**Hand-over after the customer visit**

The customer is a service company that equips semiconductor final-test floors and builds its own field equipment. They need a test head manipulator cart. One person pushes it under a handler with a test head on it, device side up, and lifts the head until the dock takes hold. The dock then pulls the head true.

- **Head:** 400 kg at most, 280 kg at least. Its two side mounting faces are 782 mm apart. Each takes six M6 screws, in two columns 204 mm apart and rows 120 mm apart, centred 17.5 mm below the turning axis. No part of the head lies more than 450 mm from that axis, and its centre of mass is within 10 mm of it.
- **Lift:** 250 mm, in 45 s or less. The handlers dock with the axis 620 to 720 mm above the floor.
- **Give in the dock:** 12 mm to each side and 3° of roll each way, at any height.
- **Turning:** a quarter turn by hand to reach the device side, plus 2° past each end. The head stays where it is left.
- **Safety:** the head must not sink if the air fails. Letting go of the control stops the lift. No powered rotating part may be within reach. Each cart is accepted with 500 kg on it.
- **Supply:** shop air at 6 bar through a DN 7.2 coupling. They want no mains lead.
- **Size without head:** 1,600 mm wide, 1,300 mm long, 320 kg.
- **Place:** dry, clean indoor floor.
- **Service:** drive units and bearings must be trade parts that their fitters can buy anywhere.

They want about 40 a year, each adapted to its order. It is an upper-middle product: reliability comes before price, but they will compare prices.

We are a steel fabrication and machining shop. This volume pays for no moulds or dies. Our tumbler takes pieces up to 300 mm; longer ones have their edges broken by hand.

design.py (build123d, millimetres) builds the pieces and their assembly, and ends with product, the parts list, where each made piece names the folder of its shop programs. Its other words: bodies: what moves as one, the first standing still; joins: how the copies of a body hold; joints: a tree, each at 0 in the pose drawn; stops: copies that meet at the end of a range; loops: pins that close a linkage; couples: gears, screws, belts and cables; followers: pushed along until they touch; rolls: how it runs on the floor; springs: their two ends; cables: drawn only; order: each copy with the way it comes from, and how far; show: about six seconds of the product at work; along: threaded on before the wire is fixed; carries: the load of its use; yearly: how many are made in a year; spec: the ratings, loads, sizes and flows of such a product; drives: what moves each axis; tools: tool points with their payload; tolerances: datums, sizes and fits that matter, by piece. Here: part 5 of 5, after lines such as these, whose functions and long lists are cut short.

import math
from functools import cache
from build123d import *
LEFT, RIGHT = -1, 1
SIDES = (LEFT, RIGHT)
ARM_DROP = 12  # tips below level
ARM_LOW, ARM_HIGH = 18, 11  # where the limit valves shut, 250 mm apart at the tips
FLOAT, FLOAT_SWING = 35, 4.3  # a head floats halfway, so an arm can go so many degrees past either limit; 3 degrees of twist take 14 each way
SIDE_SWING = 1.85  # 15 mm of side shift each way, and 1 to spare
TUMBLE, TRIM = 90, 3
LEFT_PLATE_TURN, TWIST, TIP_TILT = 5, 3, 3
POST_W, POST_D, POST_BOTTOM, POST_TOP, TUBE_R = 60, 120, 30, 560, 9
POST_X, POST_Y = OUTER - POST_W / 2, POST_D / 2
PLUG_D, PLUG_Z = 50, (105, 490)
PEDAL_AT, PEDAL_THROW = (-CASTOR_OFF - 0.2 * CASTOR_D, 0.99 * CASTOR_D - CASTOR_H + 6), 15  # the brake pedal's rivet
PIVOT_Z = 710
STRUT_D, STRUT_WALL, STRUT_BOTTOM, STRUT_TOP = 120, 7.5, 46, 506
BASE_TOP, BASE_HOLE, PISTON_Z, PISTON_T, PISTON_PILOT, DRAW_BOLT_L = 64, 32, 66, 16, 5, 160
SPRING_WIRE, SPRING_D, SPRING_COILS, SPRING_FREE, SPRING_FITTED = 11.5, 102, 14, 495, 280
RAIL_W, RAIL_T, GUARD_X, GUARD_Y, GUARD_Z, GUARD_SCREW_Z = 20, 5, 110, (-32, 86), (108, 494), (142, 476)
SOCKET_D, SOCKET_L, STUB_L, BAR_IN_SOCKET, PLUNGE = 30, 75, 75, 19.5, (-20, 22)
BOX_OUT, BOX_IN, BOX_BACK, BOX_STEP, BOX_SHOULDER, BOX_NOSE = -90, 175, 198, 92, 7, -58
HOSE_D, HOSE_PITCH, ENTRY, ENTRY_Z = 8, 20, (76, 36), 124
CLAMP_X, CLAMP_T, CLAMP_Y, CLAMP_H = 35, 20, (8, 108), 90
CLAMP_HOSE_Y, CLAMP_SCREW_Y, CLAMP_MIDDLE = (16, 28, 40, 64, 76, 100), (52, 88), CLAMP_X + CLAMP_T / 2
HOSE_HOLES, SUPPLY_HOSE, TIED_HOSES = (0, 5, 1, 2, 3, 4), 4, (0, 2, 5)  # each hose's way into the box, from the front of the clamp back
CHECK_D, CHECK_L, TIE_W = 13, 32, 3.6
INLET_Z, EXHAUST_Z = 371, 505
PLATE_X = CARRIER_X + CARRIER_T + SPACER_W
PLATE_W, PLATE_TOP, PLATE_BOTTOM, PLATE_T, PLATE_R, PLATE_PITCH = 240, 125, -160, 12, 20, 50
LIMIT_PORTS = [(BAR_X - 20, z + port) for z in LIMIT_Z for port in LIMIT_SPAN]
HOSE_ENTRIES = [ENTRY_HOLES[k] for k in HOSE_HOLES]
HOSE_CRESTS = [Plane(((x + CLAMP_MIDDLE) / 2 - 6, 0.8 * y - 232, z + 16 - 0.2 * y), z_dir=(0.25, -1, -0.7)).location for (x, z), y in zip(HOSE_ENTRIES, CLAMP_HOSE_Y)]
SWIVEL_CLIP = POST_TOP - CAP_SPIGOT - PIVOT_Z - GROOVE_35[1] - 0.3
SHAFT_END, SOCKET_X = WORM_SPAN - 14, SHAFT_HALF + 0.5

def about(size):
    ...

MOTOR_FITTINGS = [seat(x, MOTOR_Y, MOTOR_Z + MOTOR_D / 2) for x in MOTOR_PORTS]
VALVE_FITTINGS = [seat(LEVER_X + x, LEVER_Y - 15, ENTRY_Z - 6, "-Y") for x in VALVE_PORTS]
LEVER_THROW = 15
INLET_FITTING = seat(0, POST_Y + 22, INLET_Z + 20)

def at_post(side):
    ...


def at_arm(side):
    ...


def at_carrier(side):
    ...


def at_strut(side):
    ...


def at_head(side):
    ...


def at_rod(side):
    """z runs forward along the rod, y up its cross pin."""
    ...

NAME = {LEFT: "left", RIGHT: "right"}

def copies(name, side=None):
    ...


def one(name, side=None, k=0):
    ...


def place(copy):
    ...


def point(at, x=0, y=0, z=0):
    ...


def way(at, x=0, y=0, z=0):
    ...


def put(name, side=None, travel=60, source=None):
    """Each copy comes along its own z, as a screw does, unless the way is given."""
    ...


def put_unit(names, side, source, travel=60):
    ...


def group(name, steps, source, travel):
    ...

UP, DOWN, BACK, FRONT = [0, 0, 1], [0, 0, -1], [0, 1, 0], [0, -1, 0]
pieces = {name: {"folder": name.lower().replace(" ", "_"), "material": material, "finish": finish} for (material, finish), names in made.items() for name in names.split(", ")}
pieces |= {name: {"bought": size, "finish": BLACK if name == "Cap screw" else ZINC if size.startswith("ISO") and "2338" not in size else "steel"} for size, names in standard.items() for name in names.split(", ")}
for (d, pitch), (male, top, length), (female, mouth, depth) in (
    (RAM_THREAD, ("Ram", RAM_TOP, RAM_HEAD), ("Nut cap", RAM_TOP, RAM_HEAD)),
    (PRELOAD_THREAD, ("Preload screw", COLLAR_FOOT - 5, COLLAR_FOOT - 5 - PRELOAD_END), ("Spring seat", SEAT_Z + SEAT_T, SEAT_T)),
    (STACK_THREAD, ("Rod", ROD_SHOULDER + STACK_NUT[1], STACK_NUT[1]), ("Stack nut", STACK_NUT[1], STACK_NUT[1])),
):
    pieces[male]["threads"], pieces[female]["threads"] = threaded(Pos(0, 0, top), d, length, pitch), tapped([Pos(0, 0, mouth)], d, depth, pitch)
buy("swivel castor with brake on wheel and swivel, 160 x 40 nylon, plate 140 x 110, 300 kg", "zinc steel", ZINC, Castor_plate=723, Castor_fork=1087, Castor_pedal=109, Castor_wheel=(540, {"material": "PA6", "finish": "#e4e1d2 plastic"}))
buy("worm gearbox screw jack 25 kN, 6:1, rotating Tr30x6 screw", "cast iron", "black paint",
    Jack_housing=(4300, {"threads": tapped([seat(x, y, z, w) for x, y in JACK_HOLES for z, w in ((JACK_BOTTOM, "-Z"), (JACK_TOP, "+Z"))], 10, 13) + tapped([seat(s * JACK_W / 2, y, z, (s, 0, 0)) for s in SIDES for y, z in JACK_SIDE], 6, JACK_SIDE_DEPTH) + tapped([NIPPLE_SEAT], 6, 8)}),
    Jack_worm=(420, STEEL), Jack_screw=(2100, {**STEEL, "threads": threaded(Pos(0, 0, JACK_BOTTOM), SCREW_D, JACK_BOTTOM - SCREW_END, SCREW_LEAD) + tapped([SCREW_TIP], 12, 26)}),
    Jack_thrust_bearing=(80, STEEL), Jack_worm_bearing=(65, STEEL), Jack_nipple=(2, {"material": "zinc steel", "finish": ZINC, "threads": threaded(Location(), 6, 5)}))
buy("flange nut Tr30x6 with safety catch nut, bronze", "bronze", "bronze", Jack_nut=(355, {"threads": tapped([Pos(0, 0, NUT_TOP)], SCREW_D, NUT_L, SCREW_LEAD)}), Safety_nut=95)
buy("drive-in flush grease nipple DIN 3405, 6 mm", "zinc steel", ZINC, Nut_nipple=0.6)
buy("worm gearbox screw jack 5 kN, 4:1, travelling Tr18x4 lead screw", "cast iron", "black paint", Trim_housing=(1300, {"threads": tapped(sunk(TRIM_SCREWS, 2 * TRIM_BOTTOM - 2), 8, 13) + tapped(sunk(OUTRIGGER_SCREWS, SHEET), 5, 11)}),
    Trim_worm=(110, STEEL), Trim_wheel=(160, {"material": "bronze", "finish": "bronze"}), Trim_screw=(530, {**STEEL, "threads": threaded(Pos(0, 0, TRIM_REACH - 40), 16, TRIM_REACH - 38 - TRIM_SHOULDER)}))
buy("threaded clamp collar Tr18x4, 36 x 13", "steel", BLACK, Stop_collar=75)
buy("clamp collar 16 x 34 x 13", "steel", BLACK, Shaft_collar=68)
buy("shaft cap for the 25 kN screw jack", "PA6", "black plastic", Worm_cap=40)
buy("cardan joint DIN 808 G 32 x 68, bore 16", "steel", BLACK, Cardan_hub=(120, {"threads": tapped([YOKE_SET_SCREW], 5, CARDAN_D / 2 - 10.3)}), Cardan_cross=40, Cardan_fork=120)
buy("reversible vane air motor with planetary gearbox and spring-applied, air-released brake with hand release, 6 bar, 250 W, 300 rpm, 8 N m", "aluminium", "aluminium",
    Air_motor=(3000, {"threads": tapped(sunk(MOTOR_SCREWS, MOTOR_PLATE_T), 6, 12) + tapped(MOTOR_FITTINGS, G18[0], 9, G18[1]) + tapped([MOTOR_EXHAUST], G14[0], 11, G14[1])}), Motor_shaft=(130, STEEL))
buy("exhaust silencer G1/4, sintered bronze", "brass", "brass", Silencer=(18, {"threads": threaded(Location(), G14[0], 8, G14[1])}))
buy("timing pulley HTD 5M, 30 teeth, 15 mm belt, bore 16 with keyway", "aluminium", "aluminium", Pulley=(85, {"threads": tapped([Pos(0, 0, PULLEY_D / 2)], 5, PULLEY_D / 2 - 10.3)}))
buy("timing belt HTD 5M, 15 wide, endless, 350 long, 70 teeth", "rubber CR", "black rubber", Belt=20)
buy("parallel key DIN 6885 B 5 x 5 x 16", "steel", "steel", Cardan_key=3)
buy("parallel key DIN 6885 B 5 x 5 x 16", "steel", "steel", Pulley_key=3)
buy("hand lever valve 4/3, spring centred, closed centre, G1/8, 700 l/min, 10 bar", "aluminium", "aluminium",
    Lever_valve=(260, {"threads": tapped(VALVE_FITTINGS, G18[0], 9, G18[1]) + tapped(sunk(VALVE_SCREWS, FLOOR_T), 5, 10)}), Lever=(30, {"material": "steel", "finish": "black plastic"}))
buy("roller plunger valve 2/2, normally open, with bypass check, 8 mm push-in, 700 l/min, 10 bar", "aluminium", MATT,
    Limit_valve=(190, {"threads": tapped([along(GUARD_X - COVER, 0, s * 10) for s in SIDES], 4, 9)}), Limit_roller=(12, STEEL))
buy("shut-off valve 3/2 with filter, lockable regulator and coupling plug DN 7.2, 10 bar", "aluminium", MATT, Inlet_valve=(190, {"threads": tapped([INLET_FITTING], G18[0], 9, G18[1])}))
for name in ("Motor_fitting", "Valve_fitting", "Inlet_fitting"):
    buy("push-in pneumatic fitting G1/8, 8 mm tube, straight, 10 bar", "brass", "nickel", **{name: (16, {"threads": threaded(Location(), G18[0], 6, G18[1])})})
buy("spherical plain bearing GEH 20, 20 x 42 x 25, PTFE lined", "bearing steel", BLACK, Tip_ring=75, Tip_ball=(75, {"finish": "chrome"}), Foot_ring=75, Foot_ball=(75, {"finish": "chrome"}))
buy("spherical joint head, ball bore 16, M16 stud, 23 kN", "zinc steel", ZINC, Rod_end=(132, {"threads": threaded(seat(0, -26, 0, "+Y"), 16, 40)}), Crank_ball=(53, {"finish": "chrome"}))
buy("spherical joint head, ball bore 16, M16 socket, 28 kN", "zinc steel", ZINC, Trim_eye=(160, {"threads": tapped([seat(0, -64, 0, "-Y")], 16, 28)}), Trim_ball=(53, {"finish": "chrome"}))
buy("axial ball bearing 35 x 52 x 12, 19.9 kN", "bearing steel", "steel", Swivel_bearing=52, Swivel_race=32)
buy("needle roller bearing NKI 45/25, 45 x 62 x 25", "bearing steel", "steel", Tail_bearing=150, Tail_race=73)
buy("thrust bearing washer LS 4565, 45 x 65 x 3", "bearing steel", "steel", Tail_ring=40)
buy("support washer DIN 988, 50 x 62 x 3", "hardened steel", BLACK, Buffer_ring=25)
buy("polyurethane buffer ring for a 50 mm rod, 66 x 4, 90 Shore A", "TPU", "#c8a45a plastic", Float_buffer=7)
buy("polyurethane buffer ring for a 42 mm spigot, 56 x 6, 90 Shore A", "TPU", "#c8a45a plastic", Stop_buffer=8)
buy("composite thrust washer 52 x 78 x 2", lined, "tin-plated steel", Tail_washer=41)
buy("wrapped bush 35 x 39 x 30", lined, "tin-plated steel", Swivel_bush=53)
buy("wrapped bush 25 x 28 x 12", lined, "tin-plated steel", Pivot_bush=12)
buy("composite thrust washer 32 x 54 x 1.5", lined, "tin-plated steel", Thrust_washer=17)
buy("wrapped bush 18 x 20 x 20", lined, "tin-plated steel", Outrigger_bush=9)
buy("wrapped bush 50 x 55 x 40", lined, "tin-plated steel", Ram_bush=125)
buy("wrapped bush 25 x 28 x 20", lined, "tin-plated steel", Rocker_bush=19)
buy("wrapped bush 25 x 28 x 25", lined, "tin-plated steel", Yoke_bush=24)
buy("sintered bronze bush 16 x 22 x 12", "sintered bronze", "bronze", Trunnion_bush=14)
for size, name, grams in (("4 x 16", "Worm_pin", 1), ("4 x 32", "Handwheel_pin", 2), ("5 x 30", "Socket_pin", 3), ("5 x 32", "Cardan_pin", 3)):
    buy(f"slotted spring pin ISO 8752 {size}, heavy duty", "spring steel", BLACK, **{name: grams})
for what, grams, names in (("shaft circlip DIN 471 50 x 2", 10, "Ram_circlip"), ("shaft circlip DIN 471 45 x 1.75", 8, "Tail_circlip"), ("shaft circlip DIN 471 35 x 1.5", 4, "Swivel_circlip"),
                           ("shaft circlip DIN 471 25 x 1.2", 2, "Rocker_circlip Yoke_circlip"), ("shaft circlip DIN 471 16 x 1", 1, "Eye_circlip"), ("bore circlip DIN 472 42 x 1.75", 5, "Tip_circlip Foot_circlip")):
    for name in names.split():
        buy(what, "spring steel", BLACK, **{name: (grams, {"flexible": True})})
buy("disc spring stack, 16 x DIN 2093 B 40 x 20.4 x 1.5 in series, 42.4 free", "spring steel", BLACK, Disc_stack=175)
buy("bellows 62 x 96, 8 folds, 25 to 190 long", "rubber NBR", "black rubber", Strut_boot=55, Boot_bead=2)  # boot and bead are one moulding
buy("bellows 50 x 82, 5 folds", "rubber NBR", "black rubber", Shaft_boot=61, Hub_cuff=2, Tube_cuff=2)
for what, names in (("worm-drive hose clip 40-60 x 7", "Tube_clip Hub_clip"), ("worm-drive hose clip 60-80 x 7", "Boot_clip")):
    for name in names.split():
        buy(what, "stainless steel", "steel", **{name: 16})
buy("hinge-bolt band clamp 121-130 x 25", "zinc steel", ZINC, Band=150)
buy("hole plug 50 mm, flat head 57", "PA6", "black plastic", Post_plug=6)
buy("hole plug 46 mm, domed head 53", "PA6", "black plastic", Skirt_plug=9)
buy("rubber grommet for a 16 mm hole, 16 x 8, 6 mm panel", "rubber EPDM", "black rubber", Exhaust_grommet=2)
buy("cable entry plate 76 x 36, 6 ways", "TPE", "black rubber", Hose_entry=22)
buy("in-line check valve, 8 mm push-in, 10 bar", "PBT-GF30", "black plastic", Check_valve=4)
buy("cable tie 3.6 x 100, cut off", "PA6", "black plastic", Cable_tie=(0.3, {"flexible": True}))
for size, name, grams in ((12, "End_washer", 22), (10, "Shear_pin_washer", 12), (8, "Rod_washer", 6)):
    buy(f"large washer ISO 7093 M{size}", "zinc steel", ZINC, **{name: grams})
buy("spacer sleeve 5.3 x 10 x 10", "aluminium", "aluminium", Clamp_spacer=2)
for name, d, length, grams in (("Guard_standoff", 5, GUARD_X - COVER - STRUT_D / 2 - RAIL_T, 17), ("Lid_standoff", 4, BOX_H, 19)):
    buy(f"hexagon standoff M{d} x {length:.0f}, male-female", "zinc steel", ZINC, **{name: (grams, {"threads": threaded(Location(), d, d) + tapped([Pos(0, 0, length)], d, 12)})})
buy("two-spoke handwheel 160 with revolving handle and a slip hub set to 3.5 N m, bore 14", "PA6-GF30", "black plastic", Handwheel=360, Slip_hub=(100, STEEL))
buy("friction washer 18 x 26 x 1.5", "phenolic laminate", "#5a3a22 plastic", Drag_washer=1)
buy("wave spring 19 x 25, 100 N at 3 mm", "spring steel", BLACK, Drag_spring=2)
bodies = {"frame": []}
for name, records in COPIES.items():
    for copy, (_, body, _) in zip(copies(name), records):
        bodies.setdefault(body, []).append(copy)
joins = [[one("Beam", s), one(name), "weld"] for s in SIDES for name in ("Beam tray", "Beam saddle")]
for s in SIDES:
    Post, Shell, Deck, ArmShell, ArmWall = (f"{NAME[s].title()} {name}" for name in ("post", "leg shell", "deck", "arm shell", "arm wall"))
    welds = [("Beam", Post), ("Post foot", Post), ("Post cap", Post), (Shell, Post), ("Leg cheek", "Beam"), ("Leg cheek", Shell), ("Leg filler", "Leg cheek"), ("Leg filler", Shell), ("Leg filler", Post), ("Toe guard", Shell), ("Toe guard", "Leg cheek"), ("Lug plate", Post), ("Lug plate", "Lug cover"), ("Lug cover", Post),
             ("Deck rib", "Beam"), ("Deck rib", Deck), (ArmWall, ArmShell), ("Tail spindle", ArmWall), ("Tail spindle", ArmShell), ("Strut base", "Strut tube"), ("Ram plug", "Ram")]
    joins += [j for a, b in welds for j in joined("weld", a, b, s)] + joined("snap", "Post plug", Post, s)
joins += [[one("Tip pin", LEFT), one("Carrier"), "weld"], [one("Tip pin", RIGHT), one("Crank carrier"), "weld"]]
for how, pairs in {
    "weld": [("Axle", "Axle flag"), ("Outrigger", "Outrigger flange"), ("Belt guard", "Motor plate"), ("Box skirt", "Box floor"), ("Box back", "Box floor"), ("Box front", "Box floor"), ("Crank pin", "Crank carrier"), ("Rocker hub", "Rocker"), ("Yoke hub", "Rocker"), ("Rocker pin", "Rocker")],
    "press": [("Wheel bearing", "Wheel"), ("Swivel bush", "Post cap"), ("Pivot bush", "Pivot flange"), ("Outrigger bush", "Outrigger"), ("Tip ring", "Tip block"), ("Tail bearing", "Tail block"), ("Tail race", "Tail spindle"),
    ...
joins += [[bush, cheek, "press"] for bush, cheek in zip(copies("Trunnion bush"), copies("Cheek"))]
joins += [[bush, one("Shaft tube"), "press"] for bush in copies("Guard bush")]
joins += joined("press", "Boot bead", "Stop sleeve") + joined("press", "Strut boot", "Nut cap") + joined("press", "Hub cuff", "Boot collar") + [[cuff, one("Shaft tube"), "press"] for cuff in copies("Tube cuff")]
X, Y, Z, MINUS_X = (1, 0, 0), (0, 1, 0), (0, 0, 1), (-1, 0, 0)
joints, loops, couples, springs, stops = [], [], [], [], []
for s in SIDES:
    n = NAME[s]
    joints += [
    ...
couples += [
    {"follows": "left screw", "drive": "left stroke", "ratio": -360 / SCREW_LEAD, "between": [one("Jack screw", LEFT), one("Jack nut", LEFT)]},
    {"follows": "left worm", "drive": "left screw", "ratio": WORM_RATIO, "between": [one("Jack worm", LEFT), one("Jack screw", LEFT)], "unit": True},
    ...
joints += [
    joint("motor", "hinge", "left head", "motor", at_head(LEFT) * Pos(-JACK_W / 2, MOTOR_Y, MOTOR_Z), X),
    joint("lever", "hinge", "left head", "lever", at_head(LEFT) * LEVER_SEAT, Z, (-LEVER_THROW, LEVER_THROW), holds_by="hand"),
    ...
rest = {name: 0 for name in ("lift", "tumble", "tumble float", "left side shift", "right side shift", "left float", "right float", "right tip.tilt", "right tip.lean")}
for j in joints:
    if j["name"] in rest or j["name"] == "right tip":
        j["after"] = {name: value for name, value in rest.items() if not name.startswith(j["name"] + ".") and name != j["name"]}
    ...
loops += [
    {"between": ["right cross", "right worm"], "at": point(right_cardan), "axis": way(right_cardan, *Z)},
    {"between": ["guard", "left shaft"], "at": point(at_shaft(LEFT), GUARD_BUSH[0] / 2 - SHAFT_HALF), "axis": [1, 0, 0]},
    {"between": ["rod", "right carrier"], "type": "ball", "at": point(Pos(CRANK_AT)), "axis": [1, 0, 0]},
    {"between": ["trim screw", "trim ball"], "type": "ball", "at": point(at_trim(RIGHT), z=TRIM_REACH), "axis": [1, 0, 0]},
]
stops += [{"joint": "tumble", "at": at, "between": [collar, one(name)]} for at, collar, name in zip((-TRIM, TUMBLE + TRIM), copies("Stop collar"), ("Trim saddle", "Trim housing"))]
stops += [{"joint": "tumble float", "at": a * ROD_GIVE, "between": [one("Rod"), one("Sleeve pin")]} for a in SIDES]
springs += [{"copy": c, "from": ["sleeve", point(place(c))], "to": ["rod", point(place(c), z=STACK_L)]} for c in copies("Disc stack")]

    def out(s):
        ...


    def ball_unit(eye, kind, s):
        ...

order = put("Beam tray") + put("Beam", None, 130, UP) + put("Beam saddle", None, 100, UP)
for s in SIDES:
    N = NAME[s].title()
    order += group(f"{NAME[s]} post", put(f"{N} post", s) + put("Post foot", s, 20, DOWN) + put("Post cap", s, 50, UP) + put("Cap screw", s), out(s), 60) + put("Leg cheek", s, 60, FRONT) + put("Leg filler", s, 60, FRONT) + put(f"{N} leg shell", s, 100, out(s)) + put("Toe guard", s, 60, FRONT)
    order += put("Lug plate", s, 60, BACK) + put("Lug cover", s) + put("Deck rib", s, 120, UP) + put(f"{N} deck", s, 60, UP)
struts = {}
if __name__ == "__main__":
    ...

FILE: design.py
    for s in SIDES:
        n, N, arm_up, arm_back, up = NAME[s], NAME[s].title(), way(at_arm(s), z=1), way(at_arm(s), y=1), way(at_strut(s), z=1)
        down, arm_ahead = [-v for v in up], [-v for v in arm_back]
        order += put("Top plate stud", s) + put("Top plate", s, 40, UP) + put("Top plate washer", s) + put("Top plate nut", s, 30) + put_unit(["Castor plate", "Castor fork", "Castor wheel", "Castor pedal"], s, DOWN, 110) + put("Castor bolt", s, 30)
        bearings = copies("Wheel bearing", s)
        order += group(f"{n} wheel", put("Wheel", s) + [{"put": bearings[:1], "from": out(s), "travel": 30}] + put("Hub spacer", s, 60, out(-s)) + [{"put": bearings[1:], "from": out(-s), "travel": 30}], UP, 170)
        order += group(f"{n} axle", put("Axle", s) + put("Axle flag", s, 20), out(-s), 100) + put("Flag screw", s) + put("Wheel spacer", s, 20) + put("Axle screw", s)
        order += put("Swivel bush", s, 100) + put_unit(["Swivel bearing", "Swivel race"], s, UP, 30) + group(f"{n} swivel", put("Swivel", s) + put("Thrust washer", s, 10), UP, 110)
        order += [{"put": copies("Swivel circlip", s), "path": [[0, 0, PLUG_Z[1] - PIVOT_Z - SWIVEL_CLIP], [s * POST_W, 0, 0]]}] + put("Post plug", s)
        arm = put(f"{N} arm wall", s) + put("Tail spindle", s, 60, out(s)) + put(f"{N} arm shell", s, 60, out(s))
        arm += group(f"{n} tip", ball_unit("Tip block", "Tip", s), arm_ahead, 150) + put("Shear pin", s) + put("Tip screw", s) + put("Shear pin washer", s) + put("Shear pin screw", s) + put("Top screw", s) + put("Under screw", s)
        tail = put("Tail block", s) + [{"put": list(unit), "from": source, "travel": 40} for *unit, source in zip(copies("Tail bearing", s), copies("Tail race", s), (arm_ahead, arm_back))] + put("Tail washer", s, 20)
        arm += group(f"{n} tail", tail, arm_back, 80) + put("Tail ring", s, 20) + put("Tail circlip", s, 20)
        order += group(f"{n} arm", arm, arm_up, 130) + put(f"{N} pivot pin", s, 150)
        for k, (housing, bush) in enumerate(zip(copies("Pivot flange", s), copies("Pivot bush", s))):
            order += group(f"{n} flange {k + 1}", [{"put": [housing]}, {"put": [bush], "from": way(place(bush), z=1), "travel": 20}], way(place(bush), z=1), 90)
        order += put("Flange screw", s)
        upper, lower = ({"put": [buffer], "from": down, "travel": STRUT_TOP} for buffer in copies("Float buffer", s))
        cage = put("Ram", s) + put("Ram plug", s, 40, down) + put("Nut dowel", s, 20) + [upper]
        cage += group(f"{n} preload screw", put("Preload screw", s) + put("Ram bush", s, 80) + put("Spring seat", s, 50, down), down, STRUT_TOP) + [lower] + put("Buffer ring", s, 240, down) + put("Ram circlip", s, 240, down)
        cage += put("Float spring", s, SPRING_FITTED + 20, down) + group(f"{n} piston", put("Piston", s) + put("Piston dowel", s, 20), down, SPRING_FREE - SPRING_FITTED) + put("Draw bolt", s, DRAW_BOLT_L + 10)
        strut = put("Strut tube", s) + put("Strut base", s, 40, down) + group(f"{n} spring cage", cage, up, STRUT_TOP) + put("Piston key", s, 30) + put("Seat key", s, 30)
        strut += put("Strut lid", s) + put("Strut screw", s) + put("Preload cap", s, 30) + put("Preload set screw", s, 30)
        strut += group(f"{n} foot", ball_unit("Foot eye", "Foot", s), down, 30) + put("Eye screw", s, 40)
        jack = put_unit(["Jack housing", "Jack worm", "Jack screw", "Jack thrust bearing", "Jack worm bearing", "Jack nipple"], s, up) + put("Jack saddle", s, 300, down) + put("Jack bolt", s) + put("Trunnion", s) + put("Trunnion set screw", s, 30)
        jack += put("Cardan key", s, 20) + put("Boot collar", s, 40) + put("Collar screw", s)
        jack += group(f"{n} strut boot", put_unit(["Strut boot", "Boot bead"], s, up) + group(f"{n} stop", put("Stop sleeve", s) + put("Stop buffer", s, 10, down), down, 170) + put("Boot clip", s, 12, down), down, 300)
        jack += group(f"{n} nut cap", put("Nut cap", s) + put("Nut nipple", s, 10), down, 130) + put_unit(["Jack nut", "Safety nut"], s, down, 130) + put("End washer", s, 20) + put("End screw", s, 30)
        strut += group(f"{n} jack", jack, up, 140)
        if s == LEFT:
            strut += group("rail", put("Limit rail") + put("Bar guide", s, 30, out(1)) + put("Bar guide screw"), out(1), 30) + put("Band", s, 480, down)[::-1] + put("Guard standoff") + put("Trip spacer", s, 30, out(1)) + put("Trip bar", s, 30, out(1)) + put("Trip screw")
            strut += group("guard", put("Limit guard") + [{"put": list(unit), "from": out(-1), "travel": 60} for unit in zip(copies("Limit valve"), copies("Limit roller"))] + put("Limit screw"), out(1), 70) + put("Guard screw")
        else:
            strut += put("Worm cap", s, 50, out(1)) + put("Worm cap screw")
        struts[s] = group(f"{n} strut", strut, BACK, 200)
    shaft = put("Shaft tube") + put("Guard bush", None, 30) + put("Shaft bar", None, 2 * SHAFT_END, out(-1)) + put("Shaft collar", None, 130) + put("Shaft socket", None, 30, out(1)) + put("Socket pin") + put("Shaft stub", None, 80, out(1)) + put("Plunge pin")
    for s in SIDES:
        shaft += put_unit(["Cardan fork", "Cardan cross", "Cardan hub"], s, out(s), 40) + put("Cardan pin", s) + group(f"{NAME[s]} shaft boot", put_unit(["Shaft boot", "Hub cuff", "Tube cuff"], s, out(s)) + put("Tube clip", s, 12, out(-s)) + put("Hub clip", s, 12, out(s)), out(s), 200)
    # One strut at a time. The shaft and its boot are pushed together while the second goes in, and then drawn out on to its worm.
    struts[RIGHT][1]["aside"] = {one(name, RIGHT): [PLUNGE[0] - 1.5, 0, 0] for name in ("Shaft stub", "Cardan fork", "Cardan pin", "Cardan cross", "Cardan hub", "Hub cuff", "Hub clip")}
    for s in SIDES:
        order += struts[s] + put("Foot spacer", s, 30) + put("Foot bolt", s, 110) + put("Foot nut", s)
        for cheek, bush in zip(copies("Cheek", s), copies("Trunnion bush", s)):
            order += group(cheek.lower(), [{"put": [cheek]}, {"put": [bush], "from": way(place(bush), z=1), "travel": 20}], way(place(bush), z=1), 18)
        order += put("Cheek dowel", s, 35) + put("Cheek screw", s, 35) + (group("cardan shaft", shaft, out(1), 40) if s == LEFT else []) + put("Cardan set screw", s, 30)
    head_up = way(at_head(LEFT), z=1)
    order += group("motor", put("Motor plate") + put("Belt guard", None, 30, out(-1)) + put_unit(["Air motor", "Motor shaft"], LEFT, out(1)) + put("Motor screw") + put("Motor fitting") + put("Silencer"), out(-1), 220) + put("Motor plate screw")
    order += put("Pulley key", None, 20) + put("Pulley", None, 40, out(-1)) + put("Pulley set screw", None, 30) + [{"put": copies("Belt"), "in_place": "wound"}]
    box = put("Box floor") + put("Box skirt", None, 30, DOWN) + put("Box front") + put("Box back") + put("Shoulder screw", None, 20) + group("valve", put_unit(["Lever valve", "Lever"], LEFT, UP) + put("Valve fitting"), head_up, 70) + put("Valve screw") + put("Lid standoff", None, 70) + put("Hose entry", None, 20, FRONT)
    order += group("box", box, head_up, 130) + put("Floor screw", None, 80) + put("Box lid", None, 90) + put("Lid screw") + put("Skirt plug")
    order += put("Clamp spacer", None, 20) + put("Hose clamp", None, 30, out(1)) + put("Clamp screw") + put("Inlet valve", None, 40, BACK) + put("Inlet screw", None, 50) + put("Inlet fitting", None, 20) + put("Exhaust grommet", None, 20)
    order += put("Check valve", None, 20) + [{"put": copies("Cable tie"), "in_place": "tied"}]
    ahead, astern = way(at_rod(RIGHT), z=1), way(at_rod(RIGHT), z=-1)
    front_stack, rear_stack = copies("Disc stack")
    rod = put("Rod") + put("Stack nut", None, 130, astern) + put("Stack washer", None, 110, astern) + [{"put": [front_stack], "from": astern, "travel": 120}] + put("Sleeve", None, 90, astern) + put("Yoke", None, 90, astern) + put("Sleeve pin")
    rod += [{"put": [rear_stack], "from": astern, "travel": 60}] + put("Rod washer") + put("Rod screw") + put("Stack set screw", None, 20)
    rod += group("rod end", put_unit(["Rod end", "Crank ball"], RIGHT, ahead) + put("Rod nut", None, 40, astern), ahead, 40)
    rocker = put("Rocker") + put("Rocker hub", None, 30, out(-1)) + put("Yoke hub", None, 30, out(-1)) + put("Rocker pin") + put("Rocker bush", None, 30) + put("Yoke bush", None, 40, out(-1)) + group("rod", rod, out(1), 50) + put("Yoke circlip", None, 20, out(-1))
    order += group("rocker", rocker, out(-1), 80) + put("Rocker circlip", None, 20, out(-1)) + put("Rod cover", None, 90, out(1)) + put("Rod cover screw")
    trim = put_unit(["Trim housing", "Trim worm", "Trim wheel", "Trim screw"], RIGHT, UP) + put("Trim saddle", None, 40, DOWN) + put("Trim bolt")
    trim += [{"put": [collar], "from": source, "travel": 100} for collar, source in zip(copies("Stop collar"), (DOWN, UP))] + put("Trim nut") + put_unit(["Trim eye", "Trim ball"], RIGHT, UP)
    trim += put("Trim bracket", None, 90, FRONT) + put("Trim trunnion")
    order += group("trim jack", trim, out(-1), 50) + put("Bracket screw") + put("Eye circlip", None, 20) + put("Handwheel shaft") + put("Worm pin", None, 30)
    order += group("outrigger", put("Outrigger flange") + put("Outrigger") + put("Outrigger bush"), out(1), 190) + put("Outrigger screw")
    order += put("Drag washer")[:1] + put("Drag spring") + put("Drag washer")[1:] + put_unit(["Handwheel", "Slip hub"], RIGHT, out(1)) + put("Handwheel pin", None, 40)
    for s in SIDES:
        inward, outward = way(at_carrier(s), -s), way(at_carrier(s), s)
        carrier = put("Carrier" if s == LEFT else "Crank carrier") + put("Tip pin", s, 30) + put("Crank pin", s, 30) + put("Plate spacer", s, 30, inward) + put("Carrier screw", s) + put("Head plate", s, 30, inward) + put("Plate screw", s)
        order += group(f"{NAME[s]} carrier", carrier, inward, 60) + put("Tip cap", s, 30) + put("Tip cap screw", s)

    # ------------------------------------------------------------ hoses
    # Supply: shop air, 6 bar, 320 l/min, at the coupling plug of the shut-off valve on the left post; shutting it vents and stops the drive.
    # Its regulator is locked at the pressure that just lifts the head, about 5 bar for 400 kg, which limits the push on a blocked head.
    # P runs from there through a check valve to the lever valve. A and B each run on through one limit valve to a port of the air motor; a
    # tripped valve still passes air backward, so the lift can be driven off it. The motor exhausts through its silencer, and what is left
    # returns by the idle line and R into the post. 4 m of 8 x 6 hose and three valves lose 0.8 bar at 270 l/min, which leaves 8 N m at
    # 240 rpm. Let go, the lever closes A and B, the motor vents, and its spring brake holds the load. Nothing is electric.
    HEAD, ARM, STRUT, POST = ("left head", at_head(LEFT)), ("left arm", at_arm(LEFT)), ("left strut", at_strut(LEFT)), ("frame", at_post(LEFT))
    ASTERN, AHEAD, BELOW = (0, 1, 0), (0, -1, 0), (0, 0, -1)

    def via(on, at, heading):
        return [on[0], point(on[1], *at), way(on[1], *heading)]

    def from_valve(port, x, z):
        at = VALVE_FITTINGS[port].position
        return [via(HEAD, (at.X, at.Y - 4, at.Z), AHEAD), via(HEAD, (at.X, at.Y - 30, at.Z), AHEAD), via(HEAD, (x, BOX_NOSE + 50, z), AHEAD)]

    def from_motor(port, x, z):
        at, bend = MOTOR_FITTINGS[port].position, 24
        return [via(HEAD, (at.X, at.Y, at.Z + 4), Z), via(HEAD, (at.X, at.Y, z - bend), Z), via(HEAD, (at.X - bend, at.Y, z), MINUS_X), via(HEAD, (x, at.Y - 36, z), AHEAD)]

    def over_tail(k):
        (x, z), y, top, crest = HOSE_ENTRIES[k], CLAMP_HOSE_Y[k], CLAMP_H / 2, (HEAD[0], HEAD[1] * HOSE_CRESTS[k])
        over = [via(crest, (0, 0, on), Z) for on in about(CHECK_L if k == SUPPLY_HOSE else TIE_W + 2)]
        return [via(HEAD, (x, BOX_NOSE - 12, z), AHEAD), *over, via(ARM, (CLAMP_MIDDLE, y, top + 8), BELOW), via(ARM, (CLAMP_MIDDLE, y, -top - 8), BELOW)]

    def to_limit(port, bow, sag):
        x, z = LIMIT_PORTS[port]
        return [via(STRUT, (CLAMP_MIDDLE + 2, -bow, z + 0.4 * bow - sag), BELOW), via(STRUT, (x - 14, -0.62 * bow, z - sag), (0.15, 1, 0)), via(STRUT, (x, GUARD_Y[0] - 8, z), ASTERN), via(STRUT, (x, -4, z), ASTERN)]

    inlet = INLET_FITTING.position
    to_inlet = [via(POST, (CLAMP_MIDDLE, 135, 590), BELOW), via(POST, (CLAMP_MIDDLE - 15, 105, 500), (-0.3, -0.4, -1)), via(POST, (0, inlet.Y, inlet.Z + 30), BELOW), via(POST, (0, inlet.Y, inlet.Z + 4), BELOW)]
    to_exhaust = [via(POST, (CLAMP_MIDDLE - 12, 160, 595), (-0.25, 0, -1)), via(POST, (0, POST_Y + 20, EXHAUST_Z), AHEAD), via(POST, (0, POST_Y - 25, EXHAUST_Z), AHEAD)]
    runs = [(from_valve, 0, to_limit(0, 255, -14)), (from_motor, 0, to_limit(1, 228, 0)), (from_valve, 1, to_limit(2, 205, 20)), (from_motor, 1, to_limit(3, 180, 20)), (from_valve, 2, to_inlet), (from_valve, 3, to_exhaust)]
    cables = [{"d": HOSE_D, "finish": "#1d6fd6 plastic", "through": start(port, *HOSE_ENTRIES[k]) + over_tail(k) + end} for k, (start, port, end) in enumerate(runs)]

    pose, show = {**rest, "lever": 0}, []
    high, shift = ARM_DROP + ARM_HIGH - 2, SIDE_SWING - 0.15
    for seconds, change in (
        (0.5, {"left castor": 180, "right castor": 180, "left tip.turn": -LEFT_PLATE_TURN}),
        (0.8, {"roll": 300}),
        (0.3, {"left pedal": PEDAL_THROW, "right pedal": PEDAL_THROW, "lever": LEVER_THROW}),
        (1.4, {"lift": high, "left tip.turn": high - LEFT_PLATE_TURN}),
        (0.2, {"lever": 0}),
        (1.4, {"tumble": TUMBLE, "left tip.turn": high - LEFT_PLATE_TURN - TUMBLE}),
        (0.5, {"left side shift": shift, "right side shift": shift}),
        (0.5, {"right float": 0.8 * FLOAT}),
        (0.6, {"right float": 0, "left side shift": 0, "right side shift": 0}),
    ):
        pose = pose | change
        show.append({"move": pose, "seconds": seconds})

product = {
    "name": "Test head manipulator cart, 400 kg",
    "yearly": 40,
    "pieces": pieces,
    "bodies": bodies,
    "joins": joins,
    "joints": joints,
    "loops": loops,
    "couples": couples,
    "stops": stops,
    "springs": springs,
    "followers": [{"joint": f"{name} limit", "between": [c, one("Trip bar")], "toward": -1} for name, c in zip(("top", "bottom"), copies("Limit roller"))],
    "rolls": {"along": FRONT, "wheels": [[f"{NAME[s]} {name.lower()}", one(name, s)] for s in SIDES for name in ("Wheel", "Castor wheel")]},
    # 8 N m running and 12 starting, 1 mm of strut a turn on the 250 mm tail, 25% through belt, worms and screws; 400 kg ask 2150 N m
    "drives": [{"joint": "lift", "by": [one("Air motor"), one("Motor shaft")], "rated": 3100, "peak": 4700, "speed": 0.9, "brake": True}],
    "tools": [{"on": one("Head plate", s), "at": point(at_carrier(s), -s * (PLATE_X + PLATE_T)), "payload_kg": 200} for s in SIDES],
    "cables": cables,
    "order": order,
    "show": show,
    "carries": [{"on": copies("Tip ball"), "newtons": 3924}],  # the load is bolted to both plates, which it ties, so each ball gets plain weight
    "tolerances": {"together": [["Cheek", "Tail block"]]},  # the dowels carry shear, so both holes stay round, and are reamed with the cheeks screwed on
    "spec": {"grams": 275000, "flows": [{"of": "air", "bar": 6, "in": point(at_post(LEFT) * INLET_FITTING, z=-52), "out": point(at_post(LEFT) * INLET_FITTING, z=15), "bore": 5}]},
} if __name__ == "__main__" else None
